A firm that hires out thermal spray cells to shaft and roll repair shops needs a floor-standing six-axis robot arm. It carries an HVOF gun past a shaft turning in a lathe, work too hot, loud and dusty to do by hand. The arms move from site to site and are run by people new to them, who now and then drive one into the end of its travel; a fitter must put that right on the spot. When an arm is exchanged, stored spray programs must still fit.

The booth is full of fine metal dust and is hosed down. Drive cabinet and gas console stand outside it. The gun weighs 2.5 kg, has two M6 threads 42 mm apart, and trails its own hoses. This is a middle-priced machine; a lost hire day hurts more than a dearer part.

The maker machines, cuts, bends, welds, paints and assembles, and buys castings, forgings, mouldings, extrusions, gear work, heat treatment, plating, drives and electronics.

| Need | Target or limit |
|---|---|
| Volume | 400 a year |
| Reach to wrist centre | 2,013 mm |
| Payload, centred 150 mm ahead of the flange and 120 mm beside it | 16 kg |
| Swing about the base | at least 330° |
| Speed, first three axes / wrist axes | at least 150 / 380°/s |
| Repeatability | ±0.1 mm |
| Path error after an exchange | 1 mm at full reach |
| Run into end of travel, first three axes, full speed | only quick-change parts spent |
| Floor space | 500 x 650 mm |
| Mass with gun and floor parts | 450 kg |
| Sealing | IP65 |
| Supply | 400 V, three-phase |
| Tool face | ISO 9409-1-50-7-M6 |
| Floor fixing | four M20 anchors |

## Design

## What the payload asks of each joint

With the flange 153 mm from the wrist centre, the load sits 303 mm ahead and 120 mm aside, an arm of 326 mm. A4 and A5 hold 16 x 9.81 x 0.326 = 51 N m, and A6 holds 16 x 9.81 x 0.12 = 19 N m. At the elbow the payload alone is about 188 N m. The totals below add the arm and the gun; they are estimates, to be tested.

## Layout

Reach is 160 (A1 to A2) + 980 (link arm) + √(150² + 860²) = 2,013 mm.

| Choice | Alternative | Why it loses |
|---|---|---|
| Jointed arm on a column | Gantry | To cover 2,013 mm on either side it needs about 4 m of rail, far beyond 500 x 650 mm |
| A3 motor in the elbow | Motor at the shoulder with a parallel rod | With the arm stretched out, the 4.7 kg motor costs A2 only 4.7 x 9.81 x 0.91 = 42 N m; the rod adds two open joints in the dust |
| Wrist motors behind A4, driving through the forearm | A5 and A6 motors in the wrist | 3.6 kg moved 0.75 m out is 26 N m more for A3, less what shafts and gears weigh; A3 has 5 to spare |
| Cables through hollow joints | Cables outside | Overspray settles on them and hirers snag them |
| Trailing stop on A1 | Two fixed dogs | Dogs 28° wide leave 304° before any buffer is fitted |

## Motors and reducers

The speeds set the ratios. Rated torque is at most motor torque x ratio x 0.82, and never above the reducer's own rating.

| Axis | Holding, N m | Motor x ratio, N m | Rated, N m | Speed, °/s |
|---|---|---|---|---|
| A1 | 0 | 11 x 130 = 1,430 | 1,100 | 200 |
| A2 | 1,230 | 11 x 145 = 1,600 | 1,300 | 175 |
| A3 | 425 | 4 x 132.5 = 530 | 430 | 190 |
| A4, A5 | 60 | 1.3 x 83 = 108 | 70 | 430 |
| A6 | 23 | 1.3 x 50 = 65 | 27 | 630 |

A1 to A3 use hollow cycloidal reducers, whose own bearings carry the links. The wrist uses hollow strain wave units. A1's bearing sees about 2,850 N m of tilt at A2's peak, against 3,400.

A1 and A2 have a spur stage, so that each motor stands beside its hollow axis. A1's mesh lies 89 mm below its motor's flange. On a plain Ø19 shaft that long, the peak tooth force of 25 / 0.035 = 714 N would bend the pinion aside by about 0.12 mm. The pinion therefore runs in two bearings of its own, and a jaw coupling brings it torque only.

A3 has a 20 mm wide toothed belt. It pulls about 480 N at the peak, of 800 allowed.

## Wrist beside the flame

A tube and a rod inside it run through A4. Mitre gears turn each drive sideways, and two belts under one cover lead to the tilting housing. The robot has nothing electric of its own beyond A4, so the wrist needs no cables. Its heat isn't worked out: a spray trial must show that the polyurethane belts and nitrile gasket under the cover stay within their limits.

## Ends of travel

On A1, the column's dog picks up a loose ring and drags it 36° against a buffer. That gives ±188° between stops and ±185° in use. A2's lug meets polyurethane blocks set in a steel stop block. At full speed the payload alone brings these buffers about 520 J at A1 and 350 J at A2; at 1.3 J/cm³ they take 37 and 83. They are crushed, at an estimated 75 and 90 kN. A2's 90 kN at 134 mm tilts A1's bearing with 12 kN m, against 3,400 N m, so A2 needs a longer, softer buffer.

A3 has little room. Its moving parts, about 48.5 kg m² at 190°/s, carry 267 J. Polyurethane at 1.3 J/cm³ would need 205 cm³, and about 25 fits. A soft aluminium piece is crushed instead, at an estimated 55 kN, and then replaced. The link arm's lug yields at that force, so the piece must grow longer and crush more gently. Its length has to be worked out and tested, and costs A3 some travel.

A4 and A6 have no hard stops, and could wind up the gun's oxygen and fuel hoses until one tears. Drive cabinet and resolver board are therefore ordered with a safety-rated limit on both axes, which cuts the drives and lets the brakes close. Its angles have to be set by a trial with the hoses hung. The notches of A4 and A6 come round every turn, so both zeros must be set with the hoses unwound.

## Materials for 400 a year

A3's spare 5 N m equals half a kilogram at 1 m, so the castings beyond the elbow are aluminium. Base and column load no lifting axis and are iron.

| Pieces | Material | Process and what it asks |
|---|---|---|
| Base, column | Ductile iron | Sand-cast, milled; draft, and 3 mm of stock on machined faces |
| Link arm, arm, forearm and wrist castings, converter box | A356 | Sand-cast, most round a core; patterns suit this volume better than dies |
| Crescent cover, caps, converter lid | PC-ABS | Injection-moulded, in tools without slides |
| Floor plate, sleepers | S235 | Flame-cut, drilled |
| Spacers, A3 motor plate, gauge holders | S235 | Laser-cut; plate and holders then machined |
| Spur gears, pinions | 16MnCr5 | Hobbed, case-hardened, ground |
| Wrist shafts, tool flange, A3 stop block | 42CrMo4 | Turned; stop block milled |
| Sleeves, keepers, idler posts, transport bushes, stop dogs | C45 | Turned; dogs sawn |
| Stop ring, A2 stop block, carrier ring | S355 | Cut from plate, milled |
| A3 buffer | 1050-H14 | Laser-cut |
| A1 and A2 buffers; A5 buffer | Polyurethane; TPU | Cut from plate; moulded |
| Wrist motor plate, cartridges, tilt cap, gun bracket and post | 6061-T6 | Machined |
| Hatch, skirt door; panel | 5052-H32; DC01 | Laser-cut |
| Gaskets | Nitrile rubber or foam | Laser-cut |
| Resolver board | FR4 | Etched |

The link arm is a closed box with 12 mm walls. A1's peak can twist it with about 800 N m: 800,000 / (2 x 8,000 x 12) = 4 MPa in shear. The hatch window breaks that box, so it is only about 64 x 152 mm with R30 corners. With 15 mm of metal at its edge, that edge would see an estimated 53 MPa, of about 60 that the casting bears for good, and a crack there could drop the arm. The wall round it is therefore 9 mm thicker, from side to side: 53 x 15 / 24 = 33 MPa, to be tested. The 0.4 kg that this adds costs A2 2 N m of the 70 it has to spare.

Motors, reducers, bearings, belts, mitre gears, seals, plugs and gun are bought.

## Exchanging an arm on site

A 40 mm floor plate on two sleepers stays anchored. The base drops over a round and a flat-sided pin, 307 mm apart, and takes four M20 screws from above. With 0.02 mm of play at each pin, the wrist at full reach can shift by about ±0.14 mm. Every axis has a gauge cartridge and a notch for setting its zero. Lifting isn't settled yet: what the column's two transport bushes may carry has to be calculated.

## Cables and hoses

The Ø22 loom passes sleeves of 45 mm bore at A1 and A2, and of 35 mm at A3. Between its clamps in base and column it has 1,040 mm free, most of it coiled in the base, so that 185° of turn is 178° per metre. Gaskets, glands and a grommet close two rooms for the electrics. The gun's hoses hang free and pass under the floor plate.

## Assembly and service

1. Fit the A1 reducer with its gear to the column, then the base with its stop ring, and lower both onto the floor plate.
2. Add the A2 reducer with its gear, the A1 pinion, the A2 stop block and the large motors, then the link arm.
3. Build up the arm with its A3 drive and screw it on.
4. Build the wrist on the bench. Slide forearm and A4 housing over its shafts, fit seals, gears and motors, then screw the whole to the arm.
5. Draw in the loom, close the covers, fill the oil, fit the gun and set the zeros.

A1's buffers are changed through a door in the skirt.

## Check against the brief

| Target | Verdict |
|---|---|
| 400 a year, middle price | Not costed |
| Reach | Met, 2,013 mm |
| 16 kg | To be tested; A3 has 425 of 430 N m in use, so the parts beyond it must be weighed first |
| Swing | Met, 370° against 330° |
| Speed | Met, 175 and 430°/s at the slowest axes, against 150 and 380 |
| ±0.1 mm | To be tested; A2's gear play alone is 0.18 / 78 / 41 x 1,853 = 0.1 mm of lost motion |
| Exchange within 1 mm | To be tested; an error sum must first add zeros and link lengths to the pins' 0.14 mm |
| End of travel | Missed at A3 until a longer buffer passes its test: the link arm's lug yields at its root surface and must be checked for cracks. Missed at A2 by estimate, as its blow overloads A1's bearing. A1 to be tested |
| Floor space | Met, 436 x 590 mm over floor plate and sleepers, against 500 x 650 |
| Mass | Met, 384 kg by estimate, against 450 |
| IP65 | To be tested |
| 400 V, tool face, anchors | Met: 400 V motors, seven M6 on a 50 mm circle, four 22 mm holes for M20 |

Open points, which all hold up the release:
- Length of the A3 buffer; the model that follows still has the short one
- Size of the A2 buffer, which is also still the short one in the model
- Load that the transport bushes may carry in lifting
- Spray trial of the belts and gasket in the wrist
- Trial that sets the limits on A4 and A6
- Life of the loom, a wearing part that bends tighter than is usual at A1 and A3: if a bending trial fails, the bends must widen
- Ratings of the reducers, which are cased to our sizes: the supplier has yet to agree them

design.py (build123d, millimetres) builds the pieces and their assembly, and ends with product, the parts list, where each made piece names the folder of its shop programs. Its other words: bodies: what moves as one, the first standing still; joins: how the copies of a body hold; joints: a tree, each at 0 in the pose drawn; stops: copies that meet at the end of a range; couples: gears, screws, belts and cables; followers: pushed along until they touch; cables: drawn only; order: each copy with the way it comes from, and how far; show: about six seconds of the product at work; stands: false if it is held, hung or bolted down; mounted: what a wall, door or bench holds; pushed: stays until it is moved on; yearly: how many are made in a year; spec: the ratings, loads, sizes and flows of such a product; drives: what moves each axis; tools: tool points with their payload; harnesses: wires and cables with their ends, holds and runs, cut to length. Part 1 of 5:

FILE: design.py
"""Six-axis thermal spray robot: 16 kg payload, 2,013 mm reach, with floor plates and HVOF gun."""

import functools
import math
from typing import NamedTuple

from build123d import *


# ---------------------------------------------------------------- axes
SLEEPER_T, SPACER_T, PLATE_T = 50, 10, 40
FACE = SLEEPER_T + SPACER_T + PLATE_T  # the base's underside above the floor
A2_OUT, A2_UP, LINK, OFFSET, FORE, HAND = 160, 520, 980, 150, 860, 153
BASE_TURN, LEAN, DIP = -28, 9, 52


def facing(way, x=0, y=0, z=0):
    """The plane through a point that looks along an axis; its own x is the piece's x (y where it looks along x)."""
    normal = Vector(*[(way[1] == a) * (1 if way[0] == "+" else -1) for a in "XYZ"])
    return Plane((x, y, z), (0, 1, 0) if way[1] == "X" else (1, 0, 0), normal)


def polar(r, angle):
    return r * math.cos(math.radians(angle)), r * math.sin(math.radians(angle))


def ring(pcd, count, start=None):
    """Places on a bolt circle; they straddle the +x axis unless a start angle is given."""
    return [polar(pcd / 2, (180 / count if start is None else start) + 360 * k / count) for k in range(count)]


def grid(dx, dy, x=0, y=0):
    return [(x + i * dx / 2, y + j * dy / 2) for i, j in ((-1, -1), (1, -1), (1, 1), (-1, 1))]


# ---------------------------------------------------------------- machined features
PITCH = {3: 0.5, 4: 0.7, 5: 0.8, 6: 1, 8: 1.25, 10: 1.5, 12: 1.75, 16: 2, 20: 2.5}
CLEAR = {3: 3.4, 4: 4.5, 5: 5.5, 6: 6.6, 8: 9, 10: 11, 12: 13.5, 16: 17.5, 20: 22}
STOCK = 3  # on the machined faces of castings
EDGE_BREAK = 0.3  # on the open edges of milled faces and thick plates; it is cut, but not drawn
CENTRE = ((0, 0),)


class Seat(NamedTuple):
    """A bore or spot face with a flat floor: depth below the plane, cleared to over above it, with a lead-in at the plane; keep is a spigot left standing."""
    plane: Plane
    d: float
    depth: float
    at: tuple = CENTRE
    lead: float = 0
    over: float = 0
    keep: float = 0

    def bodies(self):
        r, k = self.d / 2, self.keep / 2
        mouth = [(r, -self.lead), (r + self.lead, 0), (0, 0)] if self.lead else [(r, self.over), (k, self.over)]
        tool = turned([(k, -self.depth), (r, -self.depth), *mouth])
        return [self.plane.location * Pos(*p) * tool for p in self.at]


class Holes(NamedTuple):
    """Holes from a plane: "drill" or "ream" to depth, "tap" to depth with the pilot three pitches deeper, "nut" tapped right through."""
    plane: Plane
    at: tuple
    d: float
    depth: float
    kind: str = "drill"
    over: float = 0
    fine: float = 0

    @property
    def pitch(self):
        return self.fine or PITCH[self.d]

    @property
    def pilot(self):
        """The drill's diameter, and its depth at full diameter."""
        if self.kind in ("tap", "nut"):
            return round((self.d - self.pitch) * 10 + 0.1) / 10, self.depth + (3 if self.kind == "tap" else 2.5) * self.pitch
        return (self.d - 0.2, self.depth + 1) if self.kind == "ream" else (self.d, self.depth)

    def bodies(self):
        (d, deep), r = self.pilot, self.d / 2
        depth = self.depth + (2 * self.pitch if self.kind == "nut" else 0)
        step = [(d / 2, -depth), (r, -depth)] if d < self.d else []
        tool = turned([(0, -deep - d / 2 * math.tan(math.radians(20))), (d / 2, -deep), *step, (r, self.over), (0, self.over)])
        return [self.plane.location * Pos(*p) * tool for p in self.at]


class Flat(NamedTuple):
    """A milled face or pocket: all that lies above the plane within the corners, up to over."""
    plane: Plane
    corners: list
    over: float

    def bodies(self):
        return [prism(self.corners, 0, self.over, self.plane)]


class Notch(NamedTuple):
    """A mastering notch: a 90 degree groove along the plane's x."""
    plane: Plane
    length: float = 6
    depth: float = 1.5

    def bodies(self):
        half, r = self.length / 2, self.depth + 0.2
        groove = prism([(0, -self.depth), (r, 0.2), (-r, 0.2)], -half, half, Plane.YZ)
        return [self.plane.location * groove.fuse(*(turned([(0, -self.depth), (r, 0.2), (0, 0.2)], facing("+Z", x)) for x in (-half, half)))]


class Round(NamedTuple):
    """A turned piece along z from start: its outside and its bore as steps of (diameter, z at which it ends), with chamfered edges."""
    start: float
    outside: list
    inside: list = ()
    edge: float = 0.5

    @property
    def end(self):
        return self.outside[-1][1]

    def line(self, bore=False):
        """The outside or the bore as (r, z) points."""
        steps, out, way = self.inside if bore else self.outside, [], -1 if bore else 1
        for k, (d, z1) in enumerate(steps):
            z0 = steps[k - 1][1] if k else self.start
            a, b = (min(self.edge, way * (d - steps[j][0]) / 5) if 0 <= j < len(steps) else self.edge for j in (k - 1, k + 1))
            a, b = (min(c, (z1 - z0) * 0.4) for c in (a, b))
            out += [(d / 2 - way * a, z0), (d / 2, z0 + a)] if a > 0 else [(d / 2, z0)]
            out += [(d / 2, z1 - b), (d / 2 - way * b, z1)] if b > 0 else [(d / 2, z1)]
        return out

    def section(self):
        return outline(self.line() + (self.line(True)[::-1] or [(0, self.end), (0, self.start)]), Plane.XZ)


def machine(*cuts):
    """Takes the cuts out of the part that is being built: faces (a plane takes off all above it), flats, seats, holes, notches."""
    for cut in cuts:
        if isinstance(cut, Plane):
            split(bisect_by=cut, keep=Keep.BOTTOM)
    for kind in (Flat, Seat, Holes, Notch):
        tools = [body for cut in cuts if isinstance(cut, kind) for body in cut.bodies()]
        if tools:
            add(tools, mode=Mode.SUBTRACT)


def threads(*cuts):
    ends = lambda c, p, z: [round(v, 3) for v in c.plane.from_local_coords((*p, z))]
    return [{"male": False, "d": c.d, "pitch": c.pitch, "from": ends(c, p, 0), "to": ends(c, p, -c.depth)} for c in cuts if isinstance(c, Holes) and c.kind in ("tap", "nut") for p in c.at]


# ---------------------------------------------------------------- sketches and bodies
def outline(corners, plane=Plane.XY, radius=0):
    """A sketch through corners (x, y) or (x, y, radius), each rounded to its radius."""
    spots, edges, ends = [Vector(*c[:2]) for c in corners], [], []
    for k, corner in enumerate(corners):
        r, here = corner[2] if len(corner) > 2 else radius, spots[k]
        back, on = (spots[k - 1] - here).normalized(), (spots[(k + 1) % len(spots)] - here).normalized()
        half = math.radians(back.get_angle(on)) / 2
        ends.append((here + back * r / math.tan(half), here + (back + on).normalized() * (r / math.sin(half) - r), here + on * r / math.tan(half)) if r else (here,))
    for k, arc in enumerate(ends):
        edges += [Edge.make_three_point_arc(*arc)] if len(arc) > 1 else []
        edges.append(Edge.make_line(arc[-1], ends[(k + 1) % len(ends)][0]))
    return plane * Face(Wire(edges))


def inset(corners, by):
    """The corners of an anticlockwise outline whose sides have moved in."""
    spots, out = [Vector(*c[:2]) for c in corners], []
    for k, corner in enumerate(corners):
        a, b = ((q - p).normalized().rotate(Axis.Z, 90) for p, q in ((spots[k - 1], spots[k]), (spots[k], spots[(k + 1) % len(spots)])))
        spot = spots[k] + (a + b) * by / (1 + a.dot(b))
        out.append((spot.X, spot.Y, *(max(r - math.copysign(1, a.cross(b).Z) * by, 2) if r else 0 for r in corner[2:])))
    return out


def oblong(x0, x1, y0, y1, r=0):
    return [(x0, y0, r), (x1, y0, r), (x1, y1, r), (x0, y1, r)]


def mirrored(half):
    """A whole outline from its +x half, which runs upward."""
    return half + [(-c[0], *c[1:]) for c in half[::-1] if c[0]]


def wedge(x0, x1, angle, r=0):
    """The corners of a block across the x axis, whose ends point at the origin from this angle on either side."""
    return [(x, side * x * math.tan(math.radians(angle)), r) for x, side in ((x0, -1), (x1, -1), (x1, 1), (x0, 1))]


def pear(r0, r1, length):
    """The corners of an outline round two circles, the first at the origin and the second along x."""
    t = math.tan(math.pi / 4 + math.asin((r0 - r1) / length) / 2)
    return [(-r0, -r0 * t, r0 - 0.5), (length + r1, -r1 / t, r1 - 0.5), (length + r1, r1 / t, r1 - 0.5), (-r0, r0 * t, r0 - 0.5)]


def turned(profile, plane=Plane.XY):
    """A body revolved about the plane's normal from a profile of (r, z) or (r, z, fillet)."""
    with BuildPart() as body:
        revolve(outline(profile, Plane.XZ), Axis.Z)
    return plane * body.part.solid()


def rod(d, z0, z1, plane=Plane.XY):
    return Solid.make_cylinder(d / 2, z1 - z0, plane.offset(z0))


def prism(corners, z0, z1, plane=Plane.XY):
    return Solid.extrude(outline(corners, plane.offset(z0)), plane.z_dir * (z1 - z0))


def lofted(sketches, ruled=True):
    return Solid.make_loft([s.outer_wire() for s in sketches], ruled)


def eased(rows, count):
    """Rows at even steps, on curves that pass through the given ones without overshooting them."""
    steps = [math.dist(a, b) for a, b in zip(rows, rows[1:])]
    rates = [[(v - u) / h for u, v in zip(a, b)] for a, b, h in zip(rows, rows[1:], steps)]
    slopes = [rates[0], *([2 * p * q / (p + q) if p * q > 0 else 0 for p, q in zip(a, b)] for a, b in zip(rates, rates[1:])), rates[-1]]
    for i in range(count):
        s, k = i * sum(steps) / (count - 1), 0
        while k < len(steps) - 1 and s > steps[k]:
            s, k = s - steps[k], k + 1
        t, h = s / steps[k], steps[k]
        yield [(1 + 2 * t) * (1 - t) ** 2 * a + t * (1 - t) ** 2 * h * p + t * t * (3 - 2 * t) * b + t * t * (t - 1) * h * q for a, b, p, q in zip(rows[k], rows[k + 1], slopes[k], slopes[k + 1])]


def drafted(corners, above, below=0, plane=Plane.XY, edge=0, draft=1.5):
    """An outline drawn up and down from its plane with draft, its far edges rounded."""
    with BuildPart() as body:
        for height in filter(None, (above, -below)):
            with BuildPart(mode=Mode.PRIVATE) as half:
                extrude(outline(corners), amount=abs(height), dir=(0, 0, 1), taper=draft)
                if edge:
                    fillet(half.faces().sort_by(Axis.Z)[-1].edges(), edge)
            add(half.part if height > 0 else half.part.mirror(Plane.XY))
    return plane * body.part.solid()


def gabled(body, plane, reach, stock=STOCK):
    """A body ended with stock over a face that stands square to the parting: drafted both ways from the plane's x axis."""
    ridge = plane.offset(stock + reach * math.tan(math.radians(1.2)))
    for way in (1, -1):
        body = body.split(Plane(ridge.location * Rot(1.2 * way, 0, 0)), Keep.BOTTOM)
    return body


def blend(builder, body, radius):
    """Adds a body to the part, with a fillet where the two meet."""
    add(body)
    fillet(builder.edges(Select.NEW), radius)


def boss(d, z0, z1, plane, draft=5, edge=2):
    """A round cast boss, d across at z1 and wider toward z0."""
    return turned([(0, z0), (d / 2 + abs(z1 - z0) * math.tan(math.radians(draft)), z0), (d / 2, z1, edge), (0, z1)], plane)


def bosses(d, z0, z1, plane, spots, **shape):
    return [plane.location * Pos(*p) * boss(d, z0, z1, Plane.XY, **shape) for p in spots]


def flat_piece(corners, thickness, window=None, holes=()):
    """A piece cut from sheet: an outline, a window and holes as (diameter, places)."""
    with BuildPart() as piece:
        extrude(outline(corners), amount=thickness, dir=(0, 0, 1))
        if window:
            extrude(outline(window), amount=thickness, dir=(0, 0, 1), mode=Mode.SUBTRACT)
        for d, places in holes:
            with Locations(*places):
                Hole(d / 2)
    return piece.part


def round_piece(shape, *cuts):
    with BuildPart() as piece:
        revolve(shape.section(), Axis.Z)
        machine(*cuts)
    return piece.part


# ---------------------------------------------------------------- sizes of the drives
def sliding(d):
    return d - (PLAY if d <= 100 else WIDE_PLAY)


class Reducer(NamedTuple):
    """A hollow reducer: its flange seats on z = 0, the output looks up, the input hub down."""
    od: float
    flange: float
    sunk: float
    screws: tuple  # thread, bolt circle, count
    pilot: float
    depth: float
    nose: float
    nose_z: float
    out: float
    out_z: float
    out_screws: tuple
    bore: float
    hub: float
    hub_z: float
    hub_screws: tuple


class Motor(NamedTuple):
    """A servomotor: its flange seats on z = 0, the body stands above, the shaft points down."""
    square: float
    length: float
    flange: float
    cap: float
    pilot: float
    screws: tuple
    shaft: float
    shaft_l: float
    key: float


class Pin(NamedTuple):
    """A DIN 6321 locating pin: its head stands on z = 0, the shank points down."""
    d: float
    play: float
    height: float
    taper: float
    land: float
    shank: float
    sunk: float


class Gear(NamedTuple):
    module: float
    teeth: int
    z0: float
    z1: float
    blank: Round
    key: float = 0
    cuts: tuple = ()


def circle_of(screws):
    return ring(*screws[1:])


def tip(module, teeth):
    return module * (teeth + 2)


def centres(a, b):
    return a.module * (a.teeth + b.teeth) / 2


def keyway(d, z, length=None):
    """DIN 6885 seat for a square key, on a shaft's +x side."""
    w = SHAFT_KEY[d]
    length = length or KEY_L[w]
    return Flat(facing("+X", d / 2 - KEY_SUNK[w], 0, z), oblong(-w / 2, w / 2, -length / 2, length / 2, w / 2 - 0.1), KEY_SUNK[w])


def face_groove(plane, bore):
    """For an O-ring of this bore, in a flat face."""
    return Seat(plane, bore + 2 * GROOVE_W, GROOVE_DEEP, keep=bore)


def pilot_groove(d, z):
    """For an O-ring round a pilot, with its middle at z."""
    return Seat(facing("+Z", z=z), d + 1, GROOVE_W / 2, over=GROOVE_W / 2, keep=d - 2 * GROOVE_DEEP)


def circlip_groove(z, d=20):
    """DIN 471."""
    root, width = {12: (11.5, 1.1), 20: (19, 1.3)}[d]
    return Seat(facing("+Z", z=z), d + 2, 0, over=width, keep=root)


def pinion(module, teeth, motor, hub, length, width, screw):
    """A motor pinion, hub first, with a set screw over the key; a long one is bored clear beyond the shaft."""
    held, outside = motor.shaft_l - PINION_GAP, [(hub, length - width), (tip(module, teeth), length)]
    bore = [(motor.shaft, held), (motor.shaft + 7, length)] if length > held + 15 else [(motor.shaft, length)]
    hole = Holes(facing("+X", hub / 2, 0, screw + 1), CENTRE, screw, (hub - motor.shaft) / 2 - KEY_HUB[motor.key], "nut")
    return Gear(module, teeth, length - width, length, Round(0, outside, bore), motor.key, (hole,))


KEY_L, SHORT_KEY, KEY_GAP = {3: 10, 4: 10, 6: 14}, 8, 0.3
SHAFT_KEY = {10: 3, 12: 4, 19: 6, 20: 3}  # a key's width by the shaft's diameter; the 20 is a tube with a wall of 3
KEY_SUNK, KEY_HUB = {3: 1.8, 4: 2.5, 6: 3.5}, {3: 1.4, 4: 1.8, 5: 2.3, 6: 2.8}  # DIN 6885: depth in shaft and hub by the key's width
CORD, GROOVE_DEEP, GROOVE_W, O_RING_Z = 2.5, 2, 3.3, -4.5  # O-rings are squeezed 20% and fill 74% of their grooves
RUBBER_T, FOAM_T, GASKET_GAP = 1.2, 1.5, 1  # gaskets as cut and as fitted: rubber is squeezed 17%, foam 33%
PLAY, WIDE_PLAY = 0.02, 0.08  # off a pilot or a keyed shaft end; off a pilot that is too wide for the boring head
TIGHT = 0.01  # on a bearing journal (k5), and off a seat that locates (K7); a ring that goes in blind or floats slides in an H7 seat
# Off each tooth, by the module. A1 and A2 have 0.18 a mesh, of which their pilots' play and 0.1 of machining error and run-out leave 0.03; it is 0.1 of lost motion at the wrist.
BACKLASH = {1: 0.05, 1.5: 0.075, 2: 0.09}
GEAR_GRADE = 5  # ISO 1328, for 16 m/s in oil
SHIM_T, SUPPORT_T = 3, 1.2  # the graded ring behind a mitre gear; the hardened washer behind a pulley
MAIN_UNIT = Reducer(220, 22, 9, (8, 203, 16), 184, 30, 182, 42, 160, 48, (10, 132, 12), 54, 84, -38, (6, 70, 6))
ELBOW_UNIT = Reducer(156, 14, 7, (6, 143, 12), 128, 8, 126, 46, 112, 52, (8, 92, 10), 42, 64, -19, (5, 53, 6))
A4_UNIT = Reducer(146, 10, 0, (4, 136, 20), 110, 28, 124, 22, 100, 27, (6, 76, 8), 28, 54, -34, (3, 44, 6))
A5_UNIT = Reducer(142, 16, 8, (5, 126, 12), 110, 27, 114, 17, 70, 21, (5, 50, 8), 18, 38, -33, (3, 30, 4))
A6_UNIT = Reducer(120, 9, 0, (4, 111, 16), 90, 27, 102, 29, 70, 21, (5, 50, 8), 18, 38, -33, (3, 30, 4))
MAIN_MOTOR = Motor(130, 205, 14, 136, 110, (8, 145, 4), 19, 45, 6)
ELBOW_MOTOR = Motor(90, 170, 9, 78, 70, (6, 100, 4), 14, 30, 5)
WRIST_MOTOR = Motor(60, 115, 7, 54, 50, (5, 70, 4), 14, 30, 5)
MOTOR_PILOT, PINION_GAP, MOTOR_SEAMS = 3, 5, (42, 124)  # a large motor's stack ends at these seams
POWER_PLUG, SIGNAL_PLUG = (14, 27), (-18, 21)  # angled plugs of the large motors: place across, diameter
PLUG_OUT, PLUG_TOP, PLUG_L, PLUG_THREAD = 84, 152, 52, 8

HUB_IN, WEB_T, GEAR_W = 3, 8, 20
WEB_HOLES = Holes(facing("+Z", z=HUB_IN + WEB_T), circle_of(MAIN_UNIT.hub_screws), CLEAR[6], WEB_T + 1)
A1_GEAR = Gear(2, 130, 0, GEAR_W, Round(0, [(tip(2, 130), GEAR_W)], [(MAIN_UNIT.hub, HUB_IN), (MAIN_UNIT.bore, HUB_IN + WEB_T), (230, GEAR_W)]), cuts=(WEB_HOLES,))
A2_GEAR = Gear(2, 78, 0, GEAR_W, Round(0, [(tip(2, 78), GEAR_W)], [(MAIN_UNIT.hub, HUB_IN), (MAIN_UNIT.bore, HUB_IN + WEB_T), (126, GEAR_W)]), cuts=(WEB_HOLES,))
# The A1 pinion runs between a 6807 and a 6812, whose seats are bored with the motor's pilot; they share its tooth force, 740 N at the peak.
# A plug-in jaw coupling (60 N m, 0.1 of offset) passes it the motor's torque, 25 N m at the peak, and nothing else.
PINION_BEARING, PINION_FLOAT, PINION_HUB = 36, 0.3, 47
JAW_D, JAW_HUB, JAW_GAP, JAW_ROOT, JAW_PLAY, JAWS = 55, 18, 18, 33, 2, 4
JAW_SCREW = Holes(facing("+X", JAW_D / 2, 0, JAW_HUB / 2), CENTRE, 6, (JAW_D - MAIN_MOTOR.shaft) / 2 - KEY_HUB[MAIN_MOTOR.key], "nut")
PINION_KEYWAY = keyway(MAIN_MOTOR.shaft, PINION_HUB + (JAW_HUB - 1) / 2)
A1_PINION = Gear(2, 35, 9, 33, Round(0, [(35 + TIGHT, 7), (38, 9), (tip(2, 35), 33), (64, PINION_BEARING), (60 + TIGHT, PINION_HUB), (MAIN_MOTOR.shaft - PLAY, PINION_HUB + JAW_HUB - 1)]), cuts=(PINION_KEYWAY,))
A2_PINION = pinion(2, 22, MAIN_MOTOR, 38, 46, 24, 6)
A4_PINION, A5_PINION, A6_PINION = (pinion(1, 36, WRIST_MOTOR, 29, length, 10, 4) for length in (49, 35, 20))
BEARINGS = {"6000": (10, 26, 8), "6001": (12, 28, 8), "6004": (20, 42, 12), "6800": (10, 19, 5), "6801": (12, 21, 5), "6804": (20, 32, 7), "6807": (35, 47, 7), "6812": (60, 78, 10)}
A4_GEAR_HEADS = Seat(facing("+Z", z=12), 6, 4, circle_of(A4_UNIT.hub_screws))
A4_GEAR = Gear(1, 60, 0, 12, Round(0, [(tip(1, 60), 12)], [(A4_UNIT.hub, 2), (29, 4), (32, 12)]), cuts=(Holes(A4_GEAR_HEADS.plane, A4_GEAR_HEADS.at, CLEAR[3], 11), A4_GEAR_HEADS))
A5_GEAR = Gear(1, 60, 0, 10, Round(0, [(tip(1, 60), 10), (34, 12), (24, 13)], [(20, 13)], 0.3), SHAFT_KEY[20])
TUBE_SEAL, ROD_SEAL = (22, 32, 7), (12 - PLAY, 18, 5)  # sprung lips on hardened and ground tracks keep the wrist gears' oil out of the forearm
TUBE_NOSE, A6_GEAR_RECESS = 4, 3.5  # the drive tube's end, which holds the rod's seal, reaches into the A6 gear
A6_GEAR = Gear(1, 60, 0, 10, Round(0, [(tip(1, 60), 10), (24, 12), (15, 13)], [(24, A6_GEAR_RECESS), (10, 13)], 0.3), SHAFT_KEY[10])
A1_MOTOR_OUT, A2_MOTOR_OUT, WRIST_MOTOR_OUT = centres(A1_GEAR, A1_PINION), centres(A2_GEAR, A2_PINION), centres(A4_GEAR, A4_PINION)
UNIT_RATIO = {"A1": 35, "A2": 41, "A3": 53, "A4": 50, "A5": 50, "A6": 30}

MITRE_MODULE, MITRE_TEETH, MITRE_FRONT, MITRE_BACK, MITRE_SCREW = 1.5, 24, 14, 28, 24  # lengths from the apex
MITRE_HUB = {12: 24, 18: 29}  # by the bore
MITRE_GRIP = {12: 6 + KEY_HUB[4] - KEY_GAP, 18: 8.5}  # the radius at which the set screw bears: on the key, or on a flat of the drive tube, whose gear has no keyway and is bonded
# a belt: pitch, width, pitch line above the pulley, back, tooth depth, half widths of a tooth at root and tip
T5, GT5 = (5, 10, 0.5, 0.5, 1.2, 1.3, 0.9), (5, 20, 0.57, 1.1, 2, 1.5, 0.7)
WRIST_PULLEY, WRIST_PULLEY_L, A3_SMALL, A3_LARGE, A3_PULLEY_L, PULLEY_COLLAR = 28, 14, 24, 60, 25, 4
A3_BELT_SPAN, A3_BELT_ANGLE, A3_PHASE = 159.92, 55, 6.7  # 107 teeth; it pulls 480 N at the peak, and the four screws of the motor plate hold 4 kN by friction
PULLEY_SCREW = Holes(facing("+X", 17, 0, A3_PULLEY_L / 2), CENTRE, 4, 7.7, "nut", over=3)
A5_CROSS, A6_CROSS = 185, 135  # the cross shafts behind the wrist centre: belts of 103 and 83 teeth, which have 5 of slack until their idlers go in
A5_BELT_Y, A6_BELT_Y = 80, 96  # from the A4 line to each pulley's inner face
IDLER_THROW = 4  # a pin spanner turns a post about its screw, and holds it while that is tightened: 1.7 of belt either way; the strands are set to 80 N
IDLERS, IDLER_TURN = {"A5": (105, -21.5), "A6": (66, -18.5)}, {"A5": 180, "A6": 0}

SLEEVE = Round(-4, [(88, 0), (MAIN_UNIT.bore - PLAY, 16), (50, 151)], [(45, 151)], 1)
SLEEVE_GROOVE, OUTPUT_O_RING = pilot_groove(MAIN_UNIT.bore, 9), 70
SLEEVE_HOLES = Holes(facing("-Z", z=SLEEVE.start), ring(72, 4), CLEAR[5], 5)
ELBOW_SLEEVE = Round(-4, [(72, 0), (42 - PLAY, 6), (39, 104)], [(35, 104)], 0.7)
ELBOW_SLEEVE_HOLES = SLEEVE_HOLES._replace(at=ring(58, 4))
HEADS = {3: (5.5, 2.5), 4: (7, 3), 5: (8.5, 4), 6: (10, 5), 8: (13, 6), 10: (16, 8), 12: (18, 10), 16: (24, 14), 20: (30, 17)}  # ISO 4762: head, socket
WASHERS = {4: (4.3, 12, 1), 5: (5.3, 10, 0.6), 6: (6.4, 12, 1.6), 8: (8.4, 16, 1.6), 10: (10.5, 20, 2), 20: (21, 37, 3)}
CLAMP_W, CLAMP_WALL, CLAMP_TAB, CLAMP_LEG = 15, 2.8, 2.2, 9
LOOM_D, SERVO_CABLE_D = 22, 8.5  # the harness; the feed of a large motor
SOCKETS, SOCKET_H = ((15, 11), (19, 8)), 6
GLAND_H, COUPLING_H = 21, 32
PLUG_RING, PLUG_LENGTH = (10.2, 14, 1), 8  # DIN 7603 and DIN 908
# Mastering: a probe on each axis's gauge cartridge pushes its pin out, by 6 at most, into a notch of the next link. They meet at A1 180, A2 -135, A3 -60, A4 0, A5 90 and A6 0 degrees.
GAUGE_THREAD, GAUGE_LENGTH, LONG_GAUGE = 12, 15, 66
HOLDER, HOLDER_T, HOLDER_SCREWS, HOLDER_PAD = oblong(-8, 58, -8, 8, 4), 8, [(39, 0), (51, 0)], oblong(31, 59, -8, 8, 4)
HOLDER_TOP = facing("+Z", z=HOLDER_T)
HOLDER_CUTS = {"screws": Holes(HOLDER_TOP, HOLDER_SCREWS, CLEAR[5], HOLDER_T + 0.5), "gauge thread": Holes(HOLDER_TOP, CENTRE, 6, HOLDER_T, "nut")}
NUT_M5_H, TERMINAL_T = 4.7, 0.8
# End stops lie 1 to 3 degrees beyond the ranges. Their buffers bear the drives' peak torque, those of polyurethane at about 30 MPa; a run at full speed crushes them, and they are then renewed.
# That takes 75 and 90 kN at A1 and A2, against 108 kN in shear for a dog's three screws and 210 kN for the stop block's four
DOG_R, DOG_ANGLE, DOG_H = 123, 14, 25
DOG, DOG_SCREWS = wedge(DOG_R - 11, DOG_R + 11, DOG_ANGLE), [(DOG_R, y) for y in (-19, 0, 19)]
DOG_TOP = facing("+Z", z=DOG_H)
DOG_CUTS = {"screws": Holes(DOG_TOP, DOG_SCREWS, CLEAR[10], DOG_H + 0.5), "heads": Seat(DOG_TOP, 17, 10.5, DOG_SCREWS)}
DRAG, A1_DOG_FACE = 36, 50  # the column drags the stop ring this far either way, and so turns 188 degrees; the face of the base's dog then lies at this angle from the middle of the ring's shoe
# A1's and A2's buffers are blocks with parallel ends; x runs out from the axis, and they are squeezed along y
A1_BUFFER, A1_BUFFER_SCREW, A1_BUFFER_T = oblong(112, 144, -44, 0, 3), (127, -9), 20
A2_BUFFER, A2_BUFFER_SCREW, A2_BUFFER_T = oblong(114, 154, 24.5, 88, 5), (134, 78), 25
A2_BUFFER_ANGLE = 46  # the link arm's lug meets it 7 degrees before this, and has crushed it 8 degrees beyond
# The foot of the A3 stop block lies sunk in a pocket of the arm, whose end walls take the blow; four screws hold it down. Its x runs out from the axis
A3_FOOT, A3_FOOT_T, A3_FOOT_LEAD, A3_FOOT_PLAY, A3_FOOT_SCREWS = oblong(-22, 14, -40, 40, 9), 14, 0.5, 0.1, [(x, y) for x in (-12, 4) for y in (-30, 30)]
A3_BLADE_FROM, A3_BLADE_T, A3_BLADE_H, A3_BLADE_ROOT = -12, 14, 15, 2
# The A3 buffer is a crush piece of soft aluminium astride the blade; the link arm's lug upsets one of its noses, which stands clear all round so that it can spread
A3_BUFFER_T, A3_BUFFER_SEAT, A3_BUFFER_SCREW, A3_BUFFER_PLAY = 10, facing("+Z", z=A3_BLADE_ROOT), (-17.3, 0), 0.2
A3_NOSE = [(-22, -8, 2), (-8, -13, 2), (-8, -25, 5), (10, -25, 2), *((x, -A3_BLADE_T / 2 - A3_BUFFER_PLAY, r) for x, r in ((10, 1), (A3_BLADE_FROM - A3_BUFFER_PLAY, 0)))]
A3_BUFFER = [*A3_NOSE, *((x, -y, r) for x, y, r in A3_NOSE[::-1])]
A3_BLOCK_CUTS = {"buffer step": Flat(A3_BUFFER_SEAT, oblong(-32, A3_BLADE_FROM, -A3_BLADE_T, A3_BLADE_T, 6.5), A3_BLADE_H - A3_BLADE_ROOT), "buffer thread": Holes(A3_BUFFER_SEAT, [A3_BUFFER_SCREW], 3, 7.5, "tap"),
                 "screws": Holes(Plane.XY, A3_FOOT_SCREWS, CLEAR[6], A3_FOOT_T + 0.5), "heads": Seat(Plane.XY, 11, 6.5, A3_FOOT_SCREWS)}
A5_BUFFER, A5_BUFFER_SEAT = [(CLEAR[4] / 2, 0), (16.5, 0), (7.5, 8, 1), (3.9, 8), (3.8, 3.5), (CLEAR[4] / 2 + 0.1, 3.5)], 3.5  # TPU of 55 Shore D


def dog_threads(plane):
    return Holes(plane, DOG_SCREWS, 10, 12.8, "tap")


def notch(plane, d=15):
    return {"notch face": Seat(plane, d, 0, over=STOCK + 1), "notch": Notch(plane)}


def swung(plane, angle, x=0):
    """The plane turned about its normal, and then moved along its own x."""
    return Plane(plane.location * Rot(0, 0, angle) * Pos(x, 0))


# ---------------------------------------------------------------- sizes of floor plates and base (its back is +y)
PLATE = mirrored([(106, -240, 4), (218, -155, 4), (218, 340, 4)])
SLEEPER, SLEEPER_Y = mirrored([(112, -72, 4), (216, -4, 4), (216, 70, 4)]), (-178, 268)
SLEEPER_THREADS = Holes(facing("+Z", z=SLEEPER_T), [(-45, -5), (45, -5)], 16, 32, "tap")
ANCHORS = [(-150, 35), (150, 35)]
ANCHOR_SEATS = Seat(SLEEPER_THREADS.plane, 46, 24, ANCHORS)  # the anchors' nuts lie sunk under the floor plate
SPACER_D = 80
PLATE_TOP = facing("+Z", z=PLATE_T)
PLATE_SCREWS = [(x, y + way * dy) for y, way in zip(SLEEPER_Y, (1, -1)) for x, dy in SLEEPER_THREADS.at]
BOLTS, BASE_PINS, SIDE_STOPS = [(-100, -180), (160, -100), (100, 180), (-160, 100)], [(-130, -148), (166, -68)], [(-201, 15), (201, 15)]
BASE_PIN = Pin(12, PLAY, 10, 5, 2.5, 6, 9)  # DIN 6321, g6: a round pin places the base, and a flat-sided one, which leaves the pitch 0.1 free, turns it
PIN_LINE = math.degrees(math.atan2(BASE_PINS[1][1] - BASE_PINS[0][1], BASE_PINS[1][0] - BASE_PINS[0][0]))
PLATE_CUTS = {"sleeper screws": Holes(PLATE_TOP, PLATE_SCREWS, CLEAR[16], PLATE_T + 0.5), "heads": Seat(PLATE_TOP, 26, 18, PLATE_SCREWS),
              "base bolts": Holes(PLATE_TOP, BOLTS, 20, 27, "tap"), "pins": Holes(PLATE_TOP, BASE_PINS, BASE_PIN.shank, BASE_PIN.sunk + 2, "ream"), "side stops": Holes(PLATE_TOP, SIDE_STOPS, 16, 26, "tap")}
FOOT, FOOT_T, BASE_TOP, BOLT_SEAT = mirrored([(108, -215, 14), (185, -130, 14), (185, 130, 14), (118, 215.5, 14)]), 20, 167, 24
APRON, APRON_Z = mirrored([(62, -150, 60), (148, -62, 60), (148, 62, 60), (62, 150, 60)]), 64
NECK = [(0, 10), (174, 10), (172, 40), (152, 72, 60), (144, 163, 3), (97, 163), (96, BASE_TOP + STOCK), (0, BASE_TOP + STOCK)]
OUT_PILOT, OUT_WEB = 4, 22  # an A1 or A2 output's recess, and the wall that its screws pass
BASE_ROOF = BASE_TOP - OUT_PILOT - OUT_WEB
BASE_ROOM = [(0, -STOCK), (154, -STOCK), (152, 40, 20), (139, 72, 40), (133, BASE_ROOF - 12, 14), (84, BASE_ROOF - STOCK), (0, BASE_ROOF - STOCK)]
TERMINAL_BOX, TERMINAL_H, PANEL_Y, PANEL_Z = oblong(-78, 78, 60, 214, 10), 142, 208, 84
PANEL, PANEL_T, PANEL_SCREWS = oblong(-70, 70, -54, 54, 6), 3, grid(124, 94) + [(0, -47), (0, 47)]
PANEL_FACE = Plane((0, PANEL_Y, PANEL_Z), (-1, 0, 0), (0, 1, 0))
PANEL_WINDOW = oblong(-58, 58, -40, 40, 10)
MOTOR_SOCKET, DATA_SOCKET, EARTH_STUD = (0, 15), (-22, -23), (24, -23)
SOCKET_PITCH = (103, 32)
SOCKET_HOLE, SOCKET_SCREWS = oblong(-43, 43, MOTOR_SOCKET[1] - 18, MOTOR_SOCKET[1] + 18, 2), grid(*SOCKET_PITCH, *MOTOR_SOCKET)  # size 16 B bulkhead housing
PANEL_HOLES = [(CLEAR[5], PANEL_SCREWS + [EARTH_STUD]), (CLEAR[4], SOCKET_SCREWS), (20.3, [DATA_SOCKET])]
TRACK, TRACK_HUB = swung(facing("+Z", z=160), 90), 186  # the A1 stop ring lies on it, under the column's skirt
TRACK_DOGS = [swung(TRACK, side * (DRAG + A1_DOG_FACE + DOG_ANGLE)) for side in (1, -1)]
TRACK_BUFFERS = [Holes(swung(TRACK, side * (DRAG + A1_DOG_FACE)), [(A1_BUFFER_SCREW[0], side * A1_BUFFER_SCREW[1])], 6, 12, "tap") for side in (1, -1)]
STOP_RING_R, STOP_RING_T, STOP_RING_BORE = 110, DOG_H, TRACK_HUB + 0.6
# The blow on the ring's dog tips the shoe with 2,100 N m. Its heel lies 1 under the column's dog, which holds it down with 16 kN, so that ring and keepers are not bent.
SHOE = [(147, 28, 60), (*tuple(Vector(A1_BUFFER[1][:2]).rotate(Axis.Z, A1_DOG_FACE))[:2], 2), (*tuple(Vector(101, A1_BUFFER[0][1]).rotate(Axis.Z, A1_DOG_FACE))[:2], 5)]
STOP_RING = [*((x, -y, r) for x, y, r in SHOE[::-1]), *SHOE, *((*polar(STOP_RING_R / math.cos(math.radians(36)), a), STOP_RING_R - 2) for a in (72, 144, 216, 288))]
STOP_RING_REBATE = Flat(facing("+Z", z=19), oblong(-122, 14, -122, 122, 10), STOP_RING_T - 19)  # the keepers' heads lie in it, under the path of the column's dog
KEEPER = Round(0, [(14, STOP_RING_REBATE.plane.origin.Z + 0.8), (26, STOP_RING_T - 0.5)])  # its head keeps the stop ring down
KEEPER_HOLE = Holes(facing("+Z", z=10), CENTRE, CLEAR[5], 10.5)
KEEPER_RECESS = Seat(KEEPER_HOLE.plane, 10, 0, over=KEEPER.end - KEEPER_HOLE.plane.origin.Z)
KEEPER_THREADS = Holes(TRACK, [polar(STOP_RING_R + 8.5, a) for a in (128, 180, 232)], 5, 12, "tap")
STOP_RING_THREADS = dog_threads(facing("+Z", z=STOP_RING_T))
GAUGE_R, NOTCH_BOSS = 200, oblong(-11, 11, 188, 206, 4)
A1_NOTCH = swung(facing("+Z", z=155), 90, GAUGE_R)
BASE_SEAL, BASE_SEAL_W = mirrored([(166, -166, 164), (166, 84, 140), (62, 209, 18)]), 10
BASE_CEILING = facing("-Z", z=BASE_ROOF)
BASE_EARTH = facing("-Z", 0, 51, BASE_ROOF)
BASE_CLAMP = Plane((-28, 94, PANEL_Z), (0, 0, 1), (0, 1, 0))  # its screw faces the window
BASE_PIN_HOLES = Holes(facing("-Z"), [(x, -y) for x, y in BASE_PINS], BASE_PIN.d, BOLT_SEAT + 1, "ream")
PIN_POCKETS = [Flat(Plane((*bolt, BOLT_SEAT), Vector(pin) - Vector(bolt)), oblong(-r, math.dist(bolt, pin) + r, -r, r, r - 1), 44) for bolt, pin, r in zip(BOLTS, BASE_PINS, (18, 13))]
BASE_CUTS = {"foot": facing("-Z"), "pins": BASE_PIN_HOLES, "pin lead-ins": Seat(facing("-Z"), BASE_PIN.d, 2, BASE_PIN_HOLES.at, lead=1), "ceiling": Seat(BASE_CEILING, 154, 0, over=STOCK + 1),
             "sleeve threads": Holes(BASE_CEILING, SLEEVE_HOLES.at, 5, 10, "tap"), "clamp face": Seat(BASE_CLAMP, 30, 0, over=STOCK + 1), "clamp thread": Holes(BASE_CLAMP, CENTRE, 6, 12, "tap"),
             "sleeve lead-in": Seat(BASE_CEILING, MAIN_UNIT.bore - 1, 2, lead=1.5), "earth thread": Holes(BASE_EARTH, CENTRE, 5, 10, "tap"), "O-ring groove": face_groove(facing("+Z", z=BASE_TOP - OUT_PILOT), OUTPUT_O_RING),
             "track": Seat(TRACK, 292, 0, over=BASE_TOP - TRACK.origin.Z, keep=TRACK_HUB), "keeper threads": KEEPER_THREADS, **notch(A1_NOTCH, 36),
             **{f"dog threads {k}": dog_threads(face) for k, face in enumerate(TRACK_DOGS, 1)}, **{f"buffer thread {k}": holes for k, holes in enumerate(TRACK_BUFFERS, 1)},
             "seal recess": Flat(Plane((0, 0, GASKET_GAP), (-1, 0, 0), (0, 0, -1)), inset(BASE_SEAL, -0.5), GASKET_GAP),
             "top": facing("+Z", z=BASE_TOP), "pilot": Seat(facing("+Z", z=BASE_TOP), MAIN_UNIT.out, OUT_PILOT, lead=0.8),
             "sleeve bore": Seat(facing("+Z", z=BASE_TOP - OUT_PILOT), MAIN_UNIT.bore, OUT_WEB + 1),
             "output screws": Holes(facing("+Z", z=BASE_TOP - OUT_PILOT), circle_of(MAIN_UNIT.out_screws), CLEAR[10], OUT_WEB + 1),
             "bolt seats": Seat(facing("+Z", z=BOLT_SEAT), 40, 0, BOLTS, over=44), "bolts": Holes(facing("+Z", z=BOLT_SEAT), BOLTS, CLEAR[20], BOLT_SEAT + 0.5),
             **{f"pin pocket {k}": pocket for k, pocket in enumerate(PIN_POCKETS, 1)},
             "panel face": Flat(PANEL_FACE, oblong(-92, 92, -58, 72, 10), 8), "window": Flat(PANEL_FACE.offset(-15), PANEL_WINDOW, 15), "panel threads": Holes(PANEL_FACE, PANEL_SCREWS, 5, 10, "tap")}

# ---------------------------------------------------------------- sizes of the column (it looks toward -x)
SIDE = facing("-Y")  # sketches on it are in x and z
A1_SEAT = facing("-Z", z=BASE_TOP - OUT_PILOT + MAIN_UNIT.out_z)
RING_OD, RING_PILOT, RING_FLANGE, RING_T, RING_SCREWS = 312, 270, 16, 19.7, ring(292, 16, 0)[1:]  # no screw stands under the pinion's pot
RING_FACE = A1_SEAT.offset(-RING_FLANGE)
RING_CUTS = {"spigot": Seat(facing("+Z", z=RING_FLANGE), RING_OD + 6, 0, over=RING_T - RING_FLANGE, keep=sliding(RING_PILOT)), "bore": Seat(facing("-Z"), MAIN_UNIT.pilot, RING_T + 0.5, lead=1),
             "screws": Holes(facing("+Z", z=RING_FLANGE), RING_SCREWS, CLEAR[8], RING_FLANGE + 0.5), "threads": Holes(facing("-Z"), circle_of(MAIN_UNIT.screws), 8, 14, "tap"),
             "O-ring groove": face_groove(facing("+Z", z=RING_FLANGE), RING_PILOT + 3), "dog threads": dog_threads(swung(facing("-Z"), 180))}
SKIRT_Z, DECK_Z = 155, 290
SKIRT = [(0, SKIRT_Z - 6), (176, SKIRT_Z, 2), (176, 178, 2), (170.5, 182, 2), (168, DECK_Z - 14, 22), (108, DECK_Z + 5, 300), (0, DECK_Z + 5)]
SKIRT_ROOM = [(0, 140), (162, 140), (161, 224, 1), (132, 224), (132, 233), (138, 237), (138, 272, 8), (46, 272), (42, 267), (24, 267), (24, 280), (28, 283), (30, DECK_Z + 1), (0, DECK_Z + 1)]
TOWER, TOWER_NEAR, TOWER_FAR, TOWER_WALL = [(-103, 262, 18), (100, 262, 18), (96, 450, 34), (-100, 450, 18)], 108, 74, 12
HUMP, HUMP_NEAR = [(4, 420, 16), (94, 420, 16), (89, 472, 30), (72, 500, 18), (4, 500, 16)], 18
HAUNCH = [(60, 236, 26), (152, 236, 22), (158, 304, 30), (112, 342, 26), (60, 342, 22)]
A1_MOTOR_SEAT = facing("+Z", A1_MOTOR_OUT, 0, 345)
LEDGE, POT_D, POT_Z = oblong(107, 236, 329, 350, 5), 96, 228
TAB = oblong(-215, -165, 157, 173, 4)
SHELF, SHELF_Y = oblong(-78, 78, 240, 291, 10), 148
SKIRT_BLOCKS, BLOCK_R = [oblong(110, 172, 157, 199, 4), oblong(-152, -116, 157, 195, 4)], 182
BLOCK_FACES = [facing("-Y", 130, -120, 177), facing("-Y", -133, -117, 177)]  # threads for a hose guide
A2_SEAT = facing("+Y", -A2_OUT, 57, A2_UP)
A2_BACK = facing("+Y", -A2_OUT, 0, A2_UP)
DRUM = [(0, -22), (92, -22, 8), (95, -5), (111, -5), (112.5, 0), (111, 57 + STOCK), (0, 57 + STOCK)]
DRUM_ROOM = [(0, -23), (30, -23), (28, -15), (24, -12), (24, 1), (42, 1), (46, -4), (85, -4, 6), (85, 23), (89, 24), (89, 61), (0, 61)]
A2_MOTOR_SEAT = Plane((A2_MOTOR_OUT - A2_OUT, -27, A2_UP), (0, 0, 1), (0, -1, 0))
CRESCENT = [(-101, 636, 0), (-205, 628, 115), (-292, 528, 125), (-276, 412, 110), (-146, 297, 8), (-104, 297, 0)]
CHEEK, CHEEK_Y = [(-100, 635, 6), *CRESCENT[1:4], (-120, 274, 4), (-70, 274, 4), (-70, 580, 30)], 7
WEB = [(-236, 450, 14), (-128, 268, 14), (-60, 268, 14), (-60, 450, 14)]

GUSSET = oblong(-135, -90, 406, 440, 5)  # between drum and tower
CRESCENT_H, CRESCENT_WALL, CRESCENT_SEAT, CRESCENT_SCREWS, CRESCENT_PEGS = 88, 3, 4, [(-154, 368), (-111, 613)], [(-258, 470), (-194, 614)]
CRESCENT_BITE = [(-90, 446, 0), (-90, 640, 0), (-100, 626, 0), (-131, 590, 20), (-131, 446, 6)]
SHUT_OFF, RIB_ROOT = math.tan(math.radians(3)), 1  # the cover's open edges lean, as the mould's halves shut on each other along them
CRESCENT_END = Plane((*CRESCENT[5][:2], 0), z_dir=(1, (CRESCENT[5][0] - CRESCENT[0][0]) / (CRESCENT[0][1] - CRESCENT[5][1]), SHUT_OFF))
DISH_D, DISH_DEEP = 24, 9  # the mouth of the lower screw's well
BOX_Y, BOX_DEEP = 114, 48
BOX = [(-91, 304, 8), (71, 304, 8), (38, 446, 22), (-86, 446, 10)]
BOX_FACE, BOX_SCREWS = SIDE.offset(BOX_Y), [(-80, 315), (56, 315), (22, 434), (-76, 435)]
SIDE_WINDOW, TOWER_GLAND = oblong(-68, 34, 318, 424, 14), facing("-X", -98, -46, 395)
BUSH_FACE, BUSHES = SIDE.offset(172), [(-65, 218), (65, 218)]
BUSH = Round(0, [(42, 8)], [(CLEAR[10], 2), (20, 8)], 1)
A1_PLUG = facing("-Y", 120, -126, 256)
A2_PLUG = facing("+Y", A2_MOTOR_OUT - A2_OUT + 24, 36, A2_UP)
POT_FLOOR = facing("+Z", A1_MOTOR_OUT, 0, 240.5)
PINION_FOOT, POT_COLLAR, COLLAR_H = POT_FLOOR.offset(-5.5), POT_FLOOR.offset(48.5), 19
PINION_RELIEF = Seat(PINION_FOOT, 43, 1)  # only the 6807's outer ring stands on the pot's floor
POT_ROOM = [(0, POT_Z + 14), (40, POT_Z + 14, 4), (40, 269), (36, 272), (36, 286), (40, POT_COLLAR.origin.Z), (40, 375), (0, 377)]
POT_GROOVE = Seat(PINION_FOOT.offset(PINION_BEARING + BEARINGS["6812"][2] + PINION_FLOAT + 2.5), 81, 2.65)  # DIN 472, 78
A1_DRAIN, A2_DRAIN = facing("-Z", 197, 0, POT_Z + 1), facing("-Y", -A2_OUT, -20, A2_UP - 75)
STOP_FACE = swung(A2_BACK.offset(75), 60)
STOP_PAD, STOP_PAD_T = [(116, -50, 6), (160, -54, 10), (203, -38, 10), (203, 38, 10), (160, 54, 10), (116, 50, 6)], 32
# The A2 stop block holds each buffer in a socket, with a floor under it and a wall behind it and at both sides
STOP_BLOCK = [(x, side * y, r) for side in (-1, 1) for x, y, r in [(203, 35, 10), (138, 98, 4), (98, 57, 3), (114, 38, 20)][::side]]
STOP_BLOCK_T, SOCKET_FLOOR, SOCKET_MOUTH, BLOCK_SCREWS = 30, 6, 66, [(x, side * y) for side in (1, -1) for x, y in ((165, 13), (189, 22))]
BLOCK_TOP, BUFFER_SEATS = facing("+Z", z=STOP_BLOCK_T), {side: swung(facing("+Z", z=SOCKET_FLOOR), -side * A2_BUFFER_ANGLE) for side in (1, -1)}
BLOCK_BUFFERS = [Holes(seat, [(A2_BUFFER_SCREW[0], side * A2_BUFFER_SCREW[1])], 6, SOCKET_FLOOR, "nut") for side, seat in BUFFER_SEATS.items()]
BLOCK_CUTS = {**{f"{name} {k}": Flat(seat, [(x, side * y, r) for x, y, r in corners[::side]], STOP_BLOCK_T - SOCKET_FLOOR)
                 for name, corners in (("floor", oblong(90, 182, 14, SOCKET_MOUTH, 10)), ("socket", inset(A2_BUFFER, 0))) for k, (side, seat) in enumerate(BUFFER_SEATS.items(), 1)},
              "screws": Holes(BLOCK_TOP, BLOCK_SCREWS, CLEAR[12], STOP_BLOCK_T + 0.5), "heads": Seat(BLOCK_TOP, 20, 13, BLOCK_SCREWS), **{f"buffer thread {k}": holes for k, holes in enumerate(BLOCK_BUFFERS, 1)}}
# With A1 turned to suit, the A1 buffers are changed and the stop ring is greased through this door in the skirt
DOOR_FACE, DOOR, DOOR_T, DOOR_SCREWS = facing("+Y", 0, 178, 187), oblong(-60, 60, -30, 30, 6), 3, grid(104, 42)
DOORWAY = oblong(-44, 44, -18, 47, 8)
HUMP_FACE, HUMP_POWER, HUMP_SIGNAL = SIDE.offset(HUMP_NEAR - 2), (57, 472), (28, 477)
COLUMN_CLAMP = facing("-Y", LOOM_D / 2 + CLAMP_LEG, LOOM_D / 2 + CLAMP_WALL, 334)
COLUMN_EARTH = facing("-Y", -40, 40, 395)
A1_GAUGE, A2_GAUGE_R = facing("+Z", -GAUGE_R, 0, 171), 155
A2_HOLDER = swung(swung(A2_BACK.offset(63), -35, A2_GAUGE_R), 125)  # the probe passes over the motor
SEAL_D, SEAL_IN = 72, 59  # the sleeve's lip seal, and its seat behind the reducer's


def sleeve_seal(seat):
    face = seat.offset(-SEAL_IN)
    return {"seal face": Seat(face, 96, 0, over=STOCK + 1), "seal seat": Seat(face, SEAL_D, 9, lead=0.8), "sleeve way": Seat(face.offset(-9), 56, 5)}


def motor_seat(face, start, over):
    return {"motor face": Flat(face, oblong(start, 80, -74, 74, 10), over), "motor pilot": Seat(face, MAIN_MOTOR.pilot, MOTOR_PILOT + GROOVE_DEEP), "motor threads": Holes(face, circle_of(MAIN_MOTOR.screws), 8, 13, "tap")}


def port(plane, deep, over):
    """An oil port M10 x 1 through a wall so deep."""
    cuts = {"plug face": Seat(plane, 17, 0, over=over), "plug thread": Holes(plane, CENTRE, 10, deep, "nut", fine=1)}
    return cuts if deep < 12 else cuts | {"plug thread": Holes(plane, CENTRE, 10, 9, "tap", fine=1), "oil way": Holes(plane.offset(-12), CENTRE, 6, deep - 12)}


def load_point(plane, over, scoop=None):
    """A thread for a hose guide or another added load."""
    return {"load face": Flat(plane, scoop, over) if scoop else Seat(plane, 15, 0, over=over), "load thread": Holes(plane, CENTRE, 6, 8.5, "tap")}


def holder_seat(plane):
    return {"holder face": Flat(plane, oblong(20, 68, -13, 13, 5), STOCK + 2), "holder threads": Holes(plane, HOLDER_SCREWS, 5, 9.5, "tap")}


def named(prefix, cuts):
    return {f"{prefix} {name}": cut for name, cut in cuts.items()}


COLUMN_CUTS = {"ring face": Seat(RING_FACE, RING_OD + 4, 0, over=STOCK + 1), "ring pilot": Seat(RING_FACE, RING_PILOT, 9, lead=1), "ring threads": Holes(RING_FACE, RING_SCREWS, 8, 16, "tap"),
               **named("A1", sleeve_seal(A1_SEAT) | motor_seat(A1_MOTOR_SEAT, -60, 8) | port(A1_PLUG, 64, 4)),
               "gauge face": Flat(SIDE.offset(-17), oblong(-230, -182, A1_GAUGE.origin.Z, 192, 10), 34), "gauge thread": Holes(facing("-Z", A1_GAUGE.origin.X, 0, TAB[0][1]), CENTRE, 6, 16.5, "nut"),
               "A2 face": Seat(A2_SEAT, 228, 0, over=19), "A2 pilot": Seat(A2_SEAT, MAIN_UNIT.pilot, MAIN_UNIT.depth + 2, lead=1), "A2 threads": Holes(A2_SEAT, circle_of(MAIN_UNIT.screws), 8, 14, "tap"),
               **named("A2", sleeve_seal(A2_SEAT) | motor_seat(A2_MOTOR_SEAT, -69, STOCK + 1) | port(A2_PLUG, 9, 4)),
               "stop face": Flat(STOP_FACE, oblong(108, 210, -62, 62, 8), STOCK + 1), "stop threads": Holes(STOP_FACE, BLOCK_SCREWS, 12, 21, "tap"), **holder_seat(A2_HOLDER),
               "door face": Flat(DOOR_FACE, inset(DOOR, -4), STOCK + 1), "door threads": Holes(DOOR_FACE, DOOR_SCREWS, 5, 11, "tap"),
               "pinion bearing face": Seat(POT_FLOOR, 52, 0, over=STOCK), "pinion bearing seat": Seat(POT_FLOOR, BEARINGS["6807"][1], POT_FLOOR.origin.Z - PINION_FOOT.origin.Z, lead=0.6),
               "pinion relief": PINION_RELIEF, "collar seat": Seat(POT_COLLAR, BEARINGS["6812"][1], COLLAR_H + 1), "circlip groove": POT_GROOVE,
               **named("A1 drain", port(A1_DRAIN, 15, 3)), **named("A2 drain", port(A2_DRAIN, 17, 3)),
               "box face": Flat(BOX_FACE, oblong(-100, 82, 299, 456, 10), STOCK + 1), "box threads": Holes(BOX_FACE, BOX_SCREWS, 5, 11, "tap"),
               "bush faces": Seat(BUSH_FACE, 56, 0, BUSHES, over=STOCK + 1), "bush threads": Holes(BUSH_FACE, BUSHES, 10, 16, "tap"),
               "cover threads": Holes(SIDE.offset(CHEEK_Y), CRESCENT_SCREWS, 5, 10, "tap"), "cover pegs": Holes(SIDE.offset(CHEEK_Y), CRESCENT_PEGS, 6, 7),
               "power gland face": Seat(HUMP_FACE, 29, 0, [HUMP_POWER], over=3), "power gland": Holes(HUMP_FACE, [HUMP_POWER], 20, 10, "nut", fine=1.5),
               "signal gland face": Seat(HUMP_FACE, 19, 0, [HUMP_SIGNAL], over=3), "signal gland": Holes(HUMP_FACE, [HUMP_SIGNAL], 12, 10, "nut", fine=1.5),
               "clamp face": Seat(COLUMN_CLAMP, 22, 0, over=STOCK + 1), "clamp thread": Holes(COLUMN_CLAMP, CENTRE, 6, 12, "tap"),
               "earth face": Seat(COLUMN_EARTH, 24, 0, over=STOCK + 1), "earth thread": Holes(COLUMN_EARTH, CENTRE, 5, 10, "tap"),
               "loom gland face": Seat(TOWER_GLAND, 48, 0, over=STOCK + 1), "loom gland": Holes(TOWER_GLAND, CENTRE, 32, 11, "nut", fine=1.5),
               **named("rear", load_point(BLOCK_FACES[0], 16)), **named("front", load_point(BLOCK_FACES[1], 16))}

BOARD_AT, BOARD_W, BOARD_H, BOARD_T, STANDOFF = (-14, 372), 84, 74, 1.6, 6
BOARD_HOLES = grid(BOARD_W - 8, BOARD_H - 8)
LID, LID_H, LID_SEAT, LID_SCREWS = oblong(-52, 52, -54, 54, 8), 17, 5, grid(90, 94)
LID_WALL = 3  # its inside corners are rounded with half of this
LID_WINDOW = oblong(-46, 46, -48, 48, 16)  # in its gasket
BOX_FRONT = facing("+Z", *BOARD_AT, BOX_DEEP)
BOX_ROOM = [(-71, 309, 10), (47, 309, 10), (31, 424, 16), (-68, 428, 10)]
BOX_POWER, BOX_SIGNAL = facing("+X", 47, 386, 19), facing("+X", 41, 414, 14)
BOX_CUTS = {"back": facing("-Z"), "front": facing("+Z", z=BOX_DEEP), "window": Flat(BOX_FRONT.offset(-12), oblong(-33, 33, -30, 30, 8), 12),
            "screws": Holes(facing("+Z", z=BOX_DEEP), BOX_SCREWS, CLEAR[5], BOX_DEEP + 0.5), "heads": Seat(facing("+Z", z=BOX_DEEP), 11, 8.5, BOX_SCREWS),
            "spare ports": Holes(facing("+Z", z=BOX_DEEP), [(-76, z) for z in (348, 377, 397)], 12, 8.5, "tap", fine=1.5),
            "lid threads": Holes(BOX_FRONT, LID_SCREWS, 4, 7.5, "tap"), "standoff threads": Holes(BOX_FRONT, BOARD_HOLES, 3, 7, "tap"),
            "power gland face": Seat(BOX_POWER, 29, 0, over=10), "power gland": Holes(BOX_POWER, CENTRE, 20, 12, "nut", fine=1.5),
            "signal gland face": Seat(BOX_SIGNAL, 19, 0, over=8), "signal gland": Holes(BOX_SIGNAL, CENTRE, 12, 12, "nut", fine=1.5)}

# ---------------------------------------------------------------- sizes of the link arm (A2 is its y axis, A3 lies up z)
LINK_PARTING, LINK_WALL, LINK_BACK = 150, 12, 200
# z, front edge, back edge, inner ridge, outer face
LINK_ROWS = [(0, -100, 99, 107, 192), (150, -97, 94, 108, 192), (300, -90, 84, 110, 192), (500, -85, 72, 112, 192), (670, -80, 63, 113, 192),
             (775, -77, 59, 108, 192), (835, -78, 58, 93, 192), (900, -80, 60, 81, 192), (980, -74, 66, 80, 192)]
A2_OUTPUT = facing("-Y", y=A2_SEAT.origin.Y + MAIN_UNIT.out_z)
A3_SEAT_Y, A3_CUP = 60, 32
A3_OUTPUT = facing("-Y", y=A3_SEAT_Y + ELBOW_UNIT.out_z, z=LINK)
A3_MOUTH = facing("-Y", y=A3_SEAT_Y + ELBOW_UNIT.flange + 2, z=LINK)
A2_WEB, A3_WEB = facing("+Y", y=A2_OUTPUT.origin.Y + OUT_WEB), facing("+Y", y=A3_OUTPUT.origin.Y + 14, z=LINK)
SHOULDER_HEAD = [(0, 98), (102, 98, 4), (105, LINK_PARTING), (101, LINK_BACK + STOCK, 6), (0, LINK_BACK + STOCK)]
ELBOW_HEAD = [(0, 73), (76, 73), (78, LINK_PARTING), (75, LINK_BACK + STOCK, 4), (0, LINK_BACK + STOCK)]
SHOULDER_MOUTH, ELBOW_MOUTH, CAP_RIM, CAP_RISE = 158, 114, 15, 22
LOOM_WAY, LOOM_WAY_Y = oblong(-36, 24, 30, 190, 20), 186  # a trough in the outer wall lets the harness leave the elbow sleeve in a wide bend
LUG, LUG_Y = [(-38, 116, 10), (38, 116, 10), (40, 166, 10), (16, 166, 8), (6, 156, 8), (-38, 152, 14)], 80
A3_STOP_R, ELBOW_LUG_ANGLE = 103, 35  # the lug stands this far forward of the link's centre line
ELBOW_LUG_FACE = swung(facing("-Y", y=A3_SEAT_Y + 2, z=LINK), -90 - ELBOW_LUG_ANGLE, A3_STOP_R)
# its hollow flanks cup the buffer, and it runs out in a wide fillet onto a buttress that wraps the link's front edge
ELBOW_LUG = [(-21, -15, 4), (-3, -14.2, 30), (15, -21, 5), (15, 21, 5), (-3, 14.2, 30), (-21, 15, 4)]
ELBOW_LUG_H, ELBOW_LUG_ROOT, BUTTRESS, BUTTRESS_R = 19, 13, oblong(-42, 32, -40, 40, 6), 123
ELBOW_PAD = oblong(-52, 30, LINK - 128, LINK - 70, 14)
A2_NOTCH, PAD_THREAD = swung(facing("-Y", y=LUG_Y + 2), 80, A2_GAUGE_R), facing("-Y", -20, 80.5, LINK - 94)  # the thread stands clear of the lug's root
HATCH_FACE, HATCH, HATCH_T = facing("+Y", -6, 195, 445), oblong(-48, 48, -92, 92, 20), 3
HATCH_LAND, HATCH_WINDOW_R = 16, 30  # the window is short and has round ends, as the link arm's torsion flows round it
HATCH_WINDOW, HATCH_SCREWS = [(x, y, HATCH_WINDOW_R) for x, y, _ in inset(HATCH, HATCH_LAND)], grid(80, 144) + grid(80, 48)
HATCH_PAD = [(171, 350), (200, 350), (200, 620), (171, 555, 20)]  # in y and z: it thickens the wall round the window by 9 inside, from the bulkhead on, and runs out in a slope
LINK_CLAMP, LINK_EARTH = [facing("+Y", 7, 134, z) for z in (410, LINK / 2)]
BULKHEAD, BULKHEAD_T, BULKHEAD_HOLE = facing("+Z", LINK_EARTH.origin.X - LOOM_D / 2 - CLAMP_LEG, LINK_EARTH.origin.Y + LOOM_D / 2 + CLAMP_WALL, 355), 10, 34  # it shuts the link arm off from the A2 sleeve
GROMMET = Round(-BULKHEAD_T - 3, [(BULKHEAD_HOLE + 1, 0), (BULKHEAD_HOLE + 6, 3)], [(LOOM_D, 3)], 1)


def cap_screws(mouth):
    return ring(mouth + CAP_RIM + 2, 6)


def link_head(output, web, unit, mouth, sleeve):
    back = Plane((0, LINK_BACK, output.origin.Z), web.x_dir, web.z_dir)
    wall = web.origin.Y - output.origin.Y
    return {"pilot": Seat(output.offset(OUT_PILOT), unit.out, OUT_PILOT, lead=0.8), "sleeve bore": Seat(output, unit.bore, wall + STOCK + 1),
            "screws": Holes(output, circle_of(unit.out_screws), CLEAR[unit.out_screws[0]], wall + STOCK + 1),
            "web": Seat(web, mouth - 3, 0, over=STOCK + 1), "sleeve threads": Holes(web, sleeve.at, 5, 10, "tap"), "cap threads": Holes(back, cap_screws(mouth), 4, 10, "tap")}
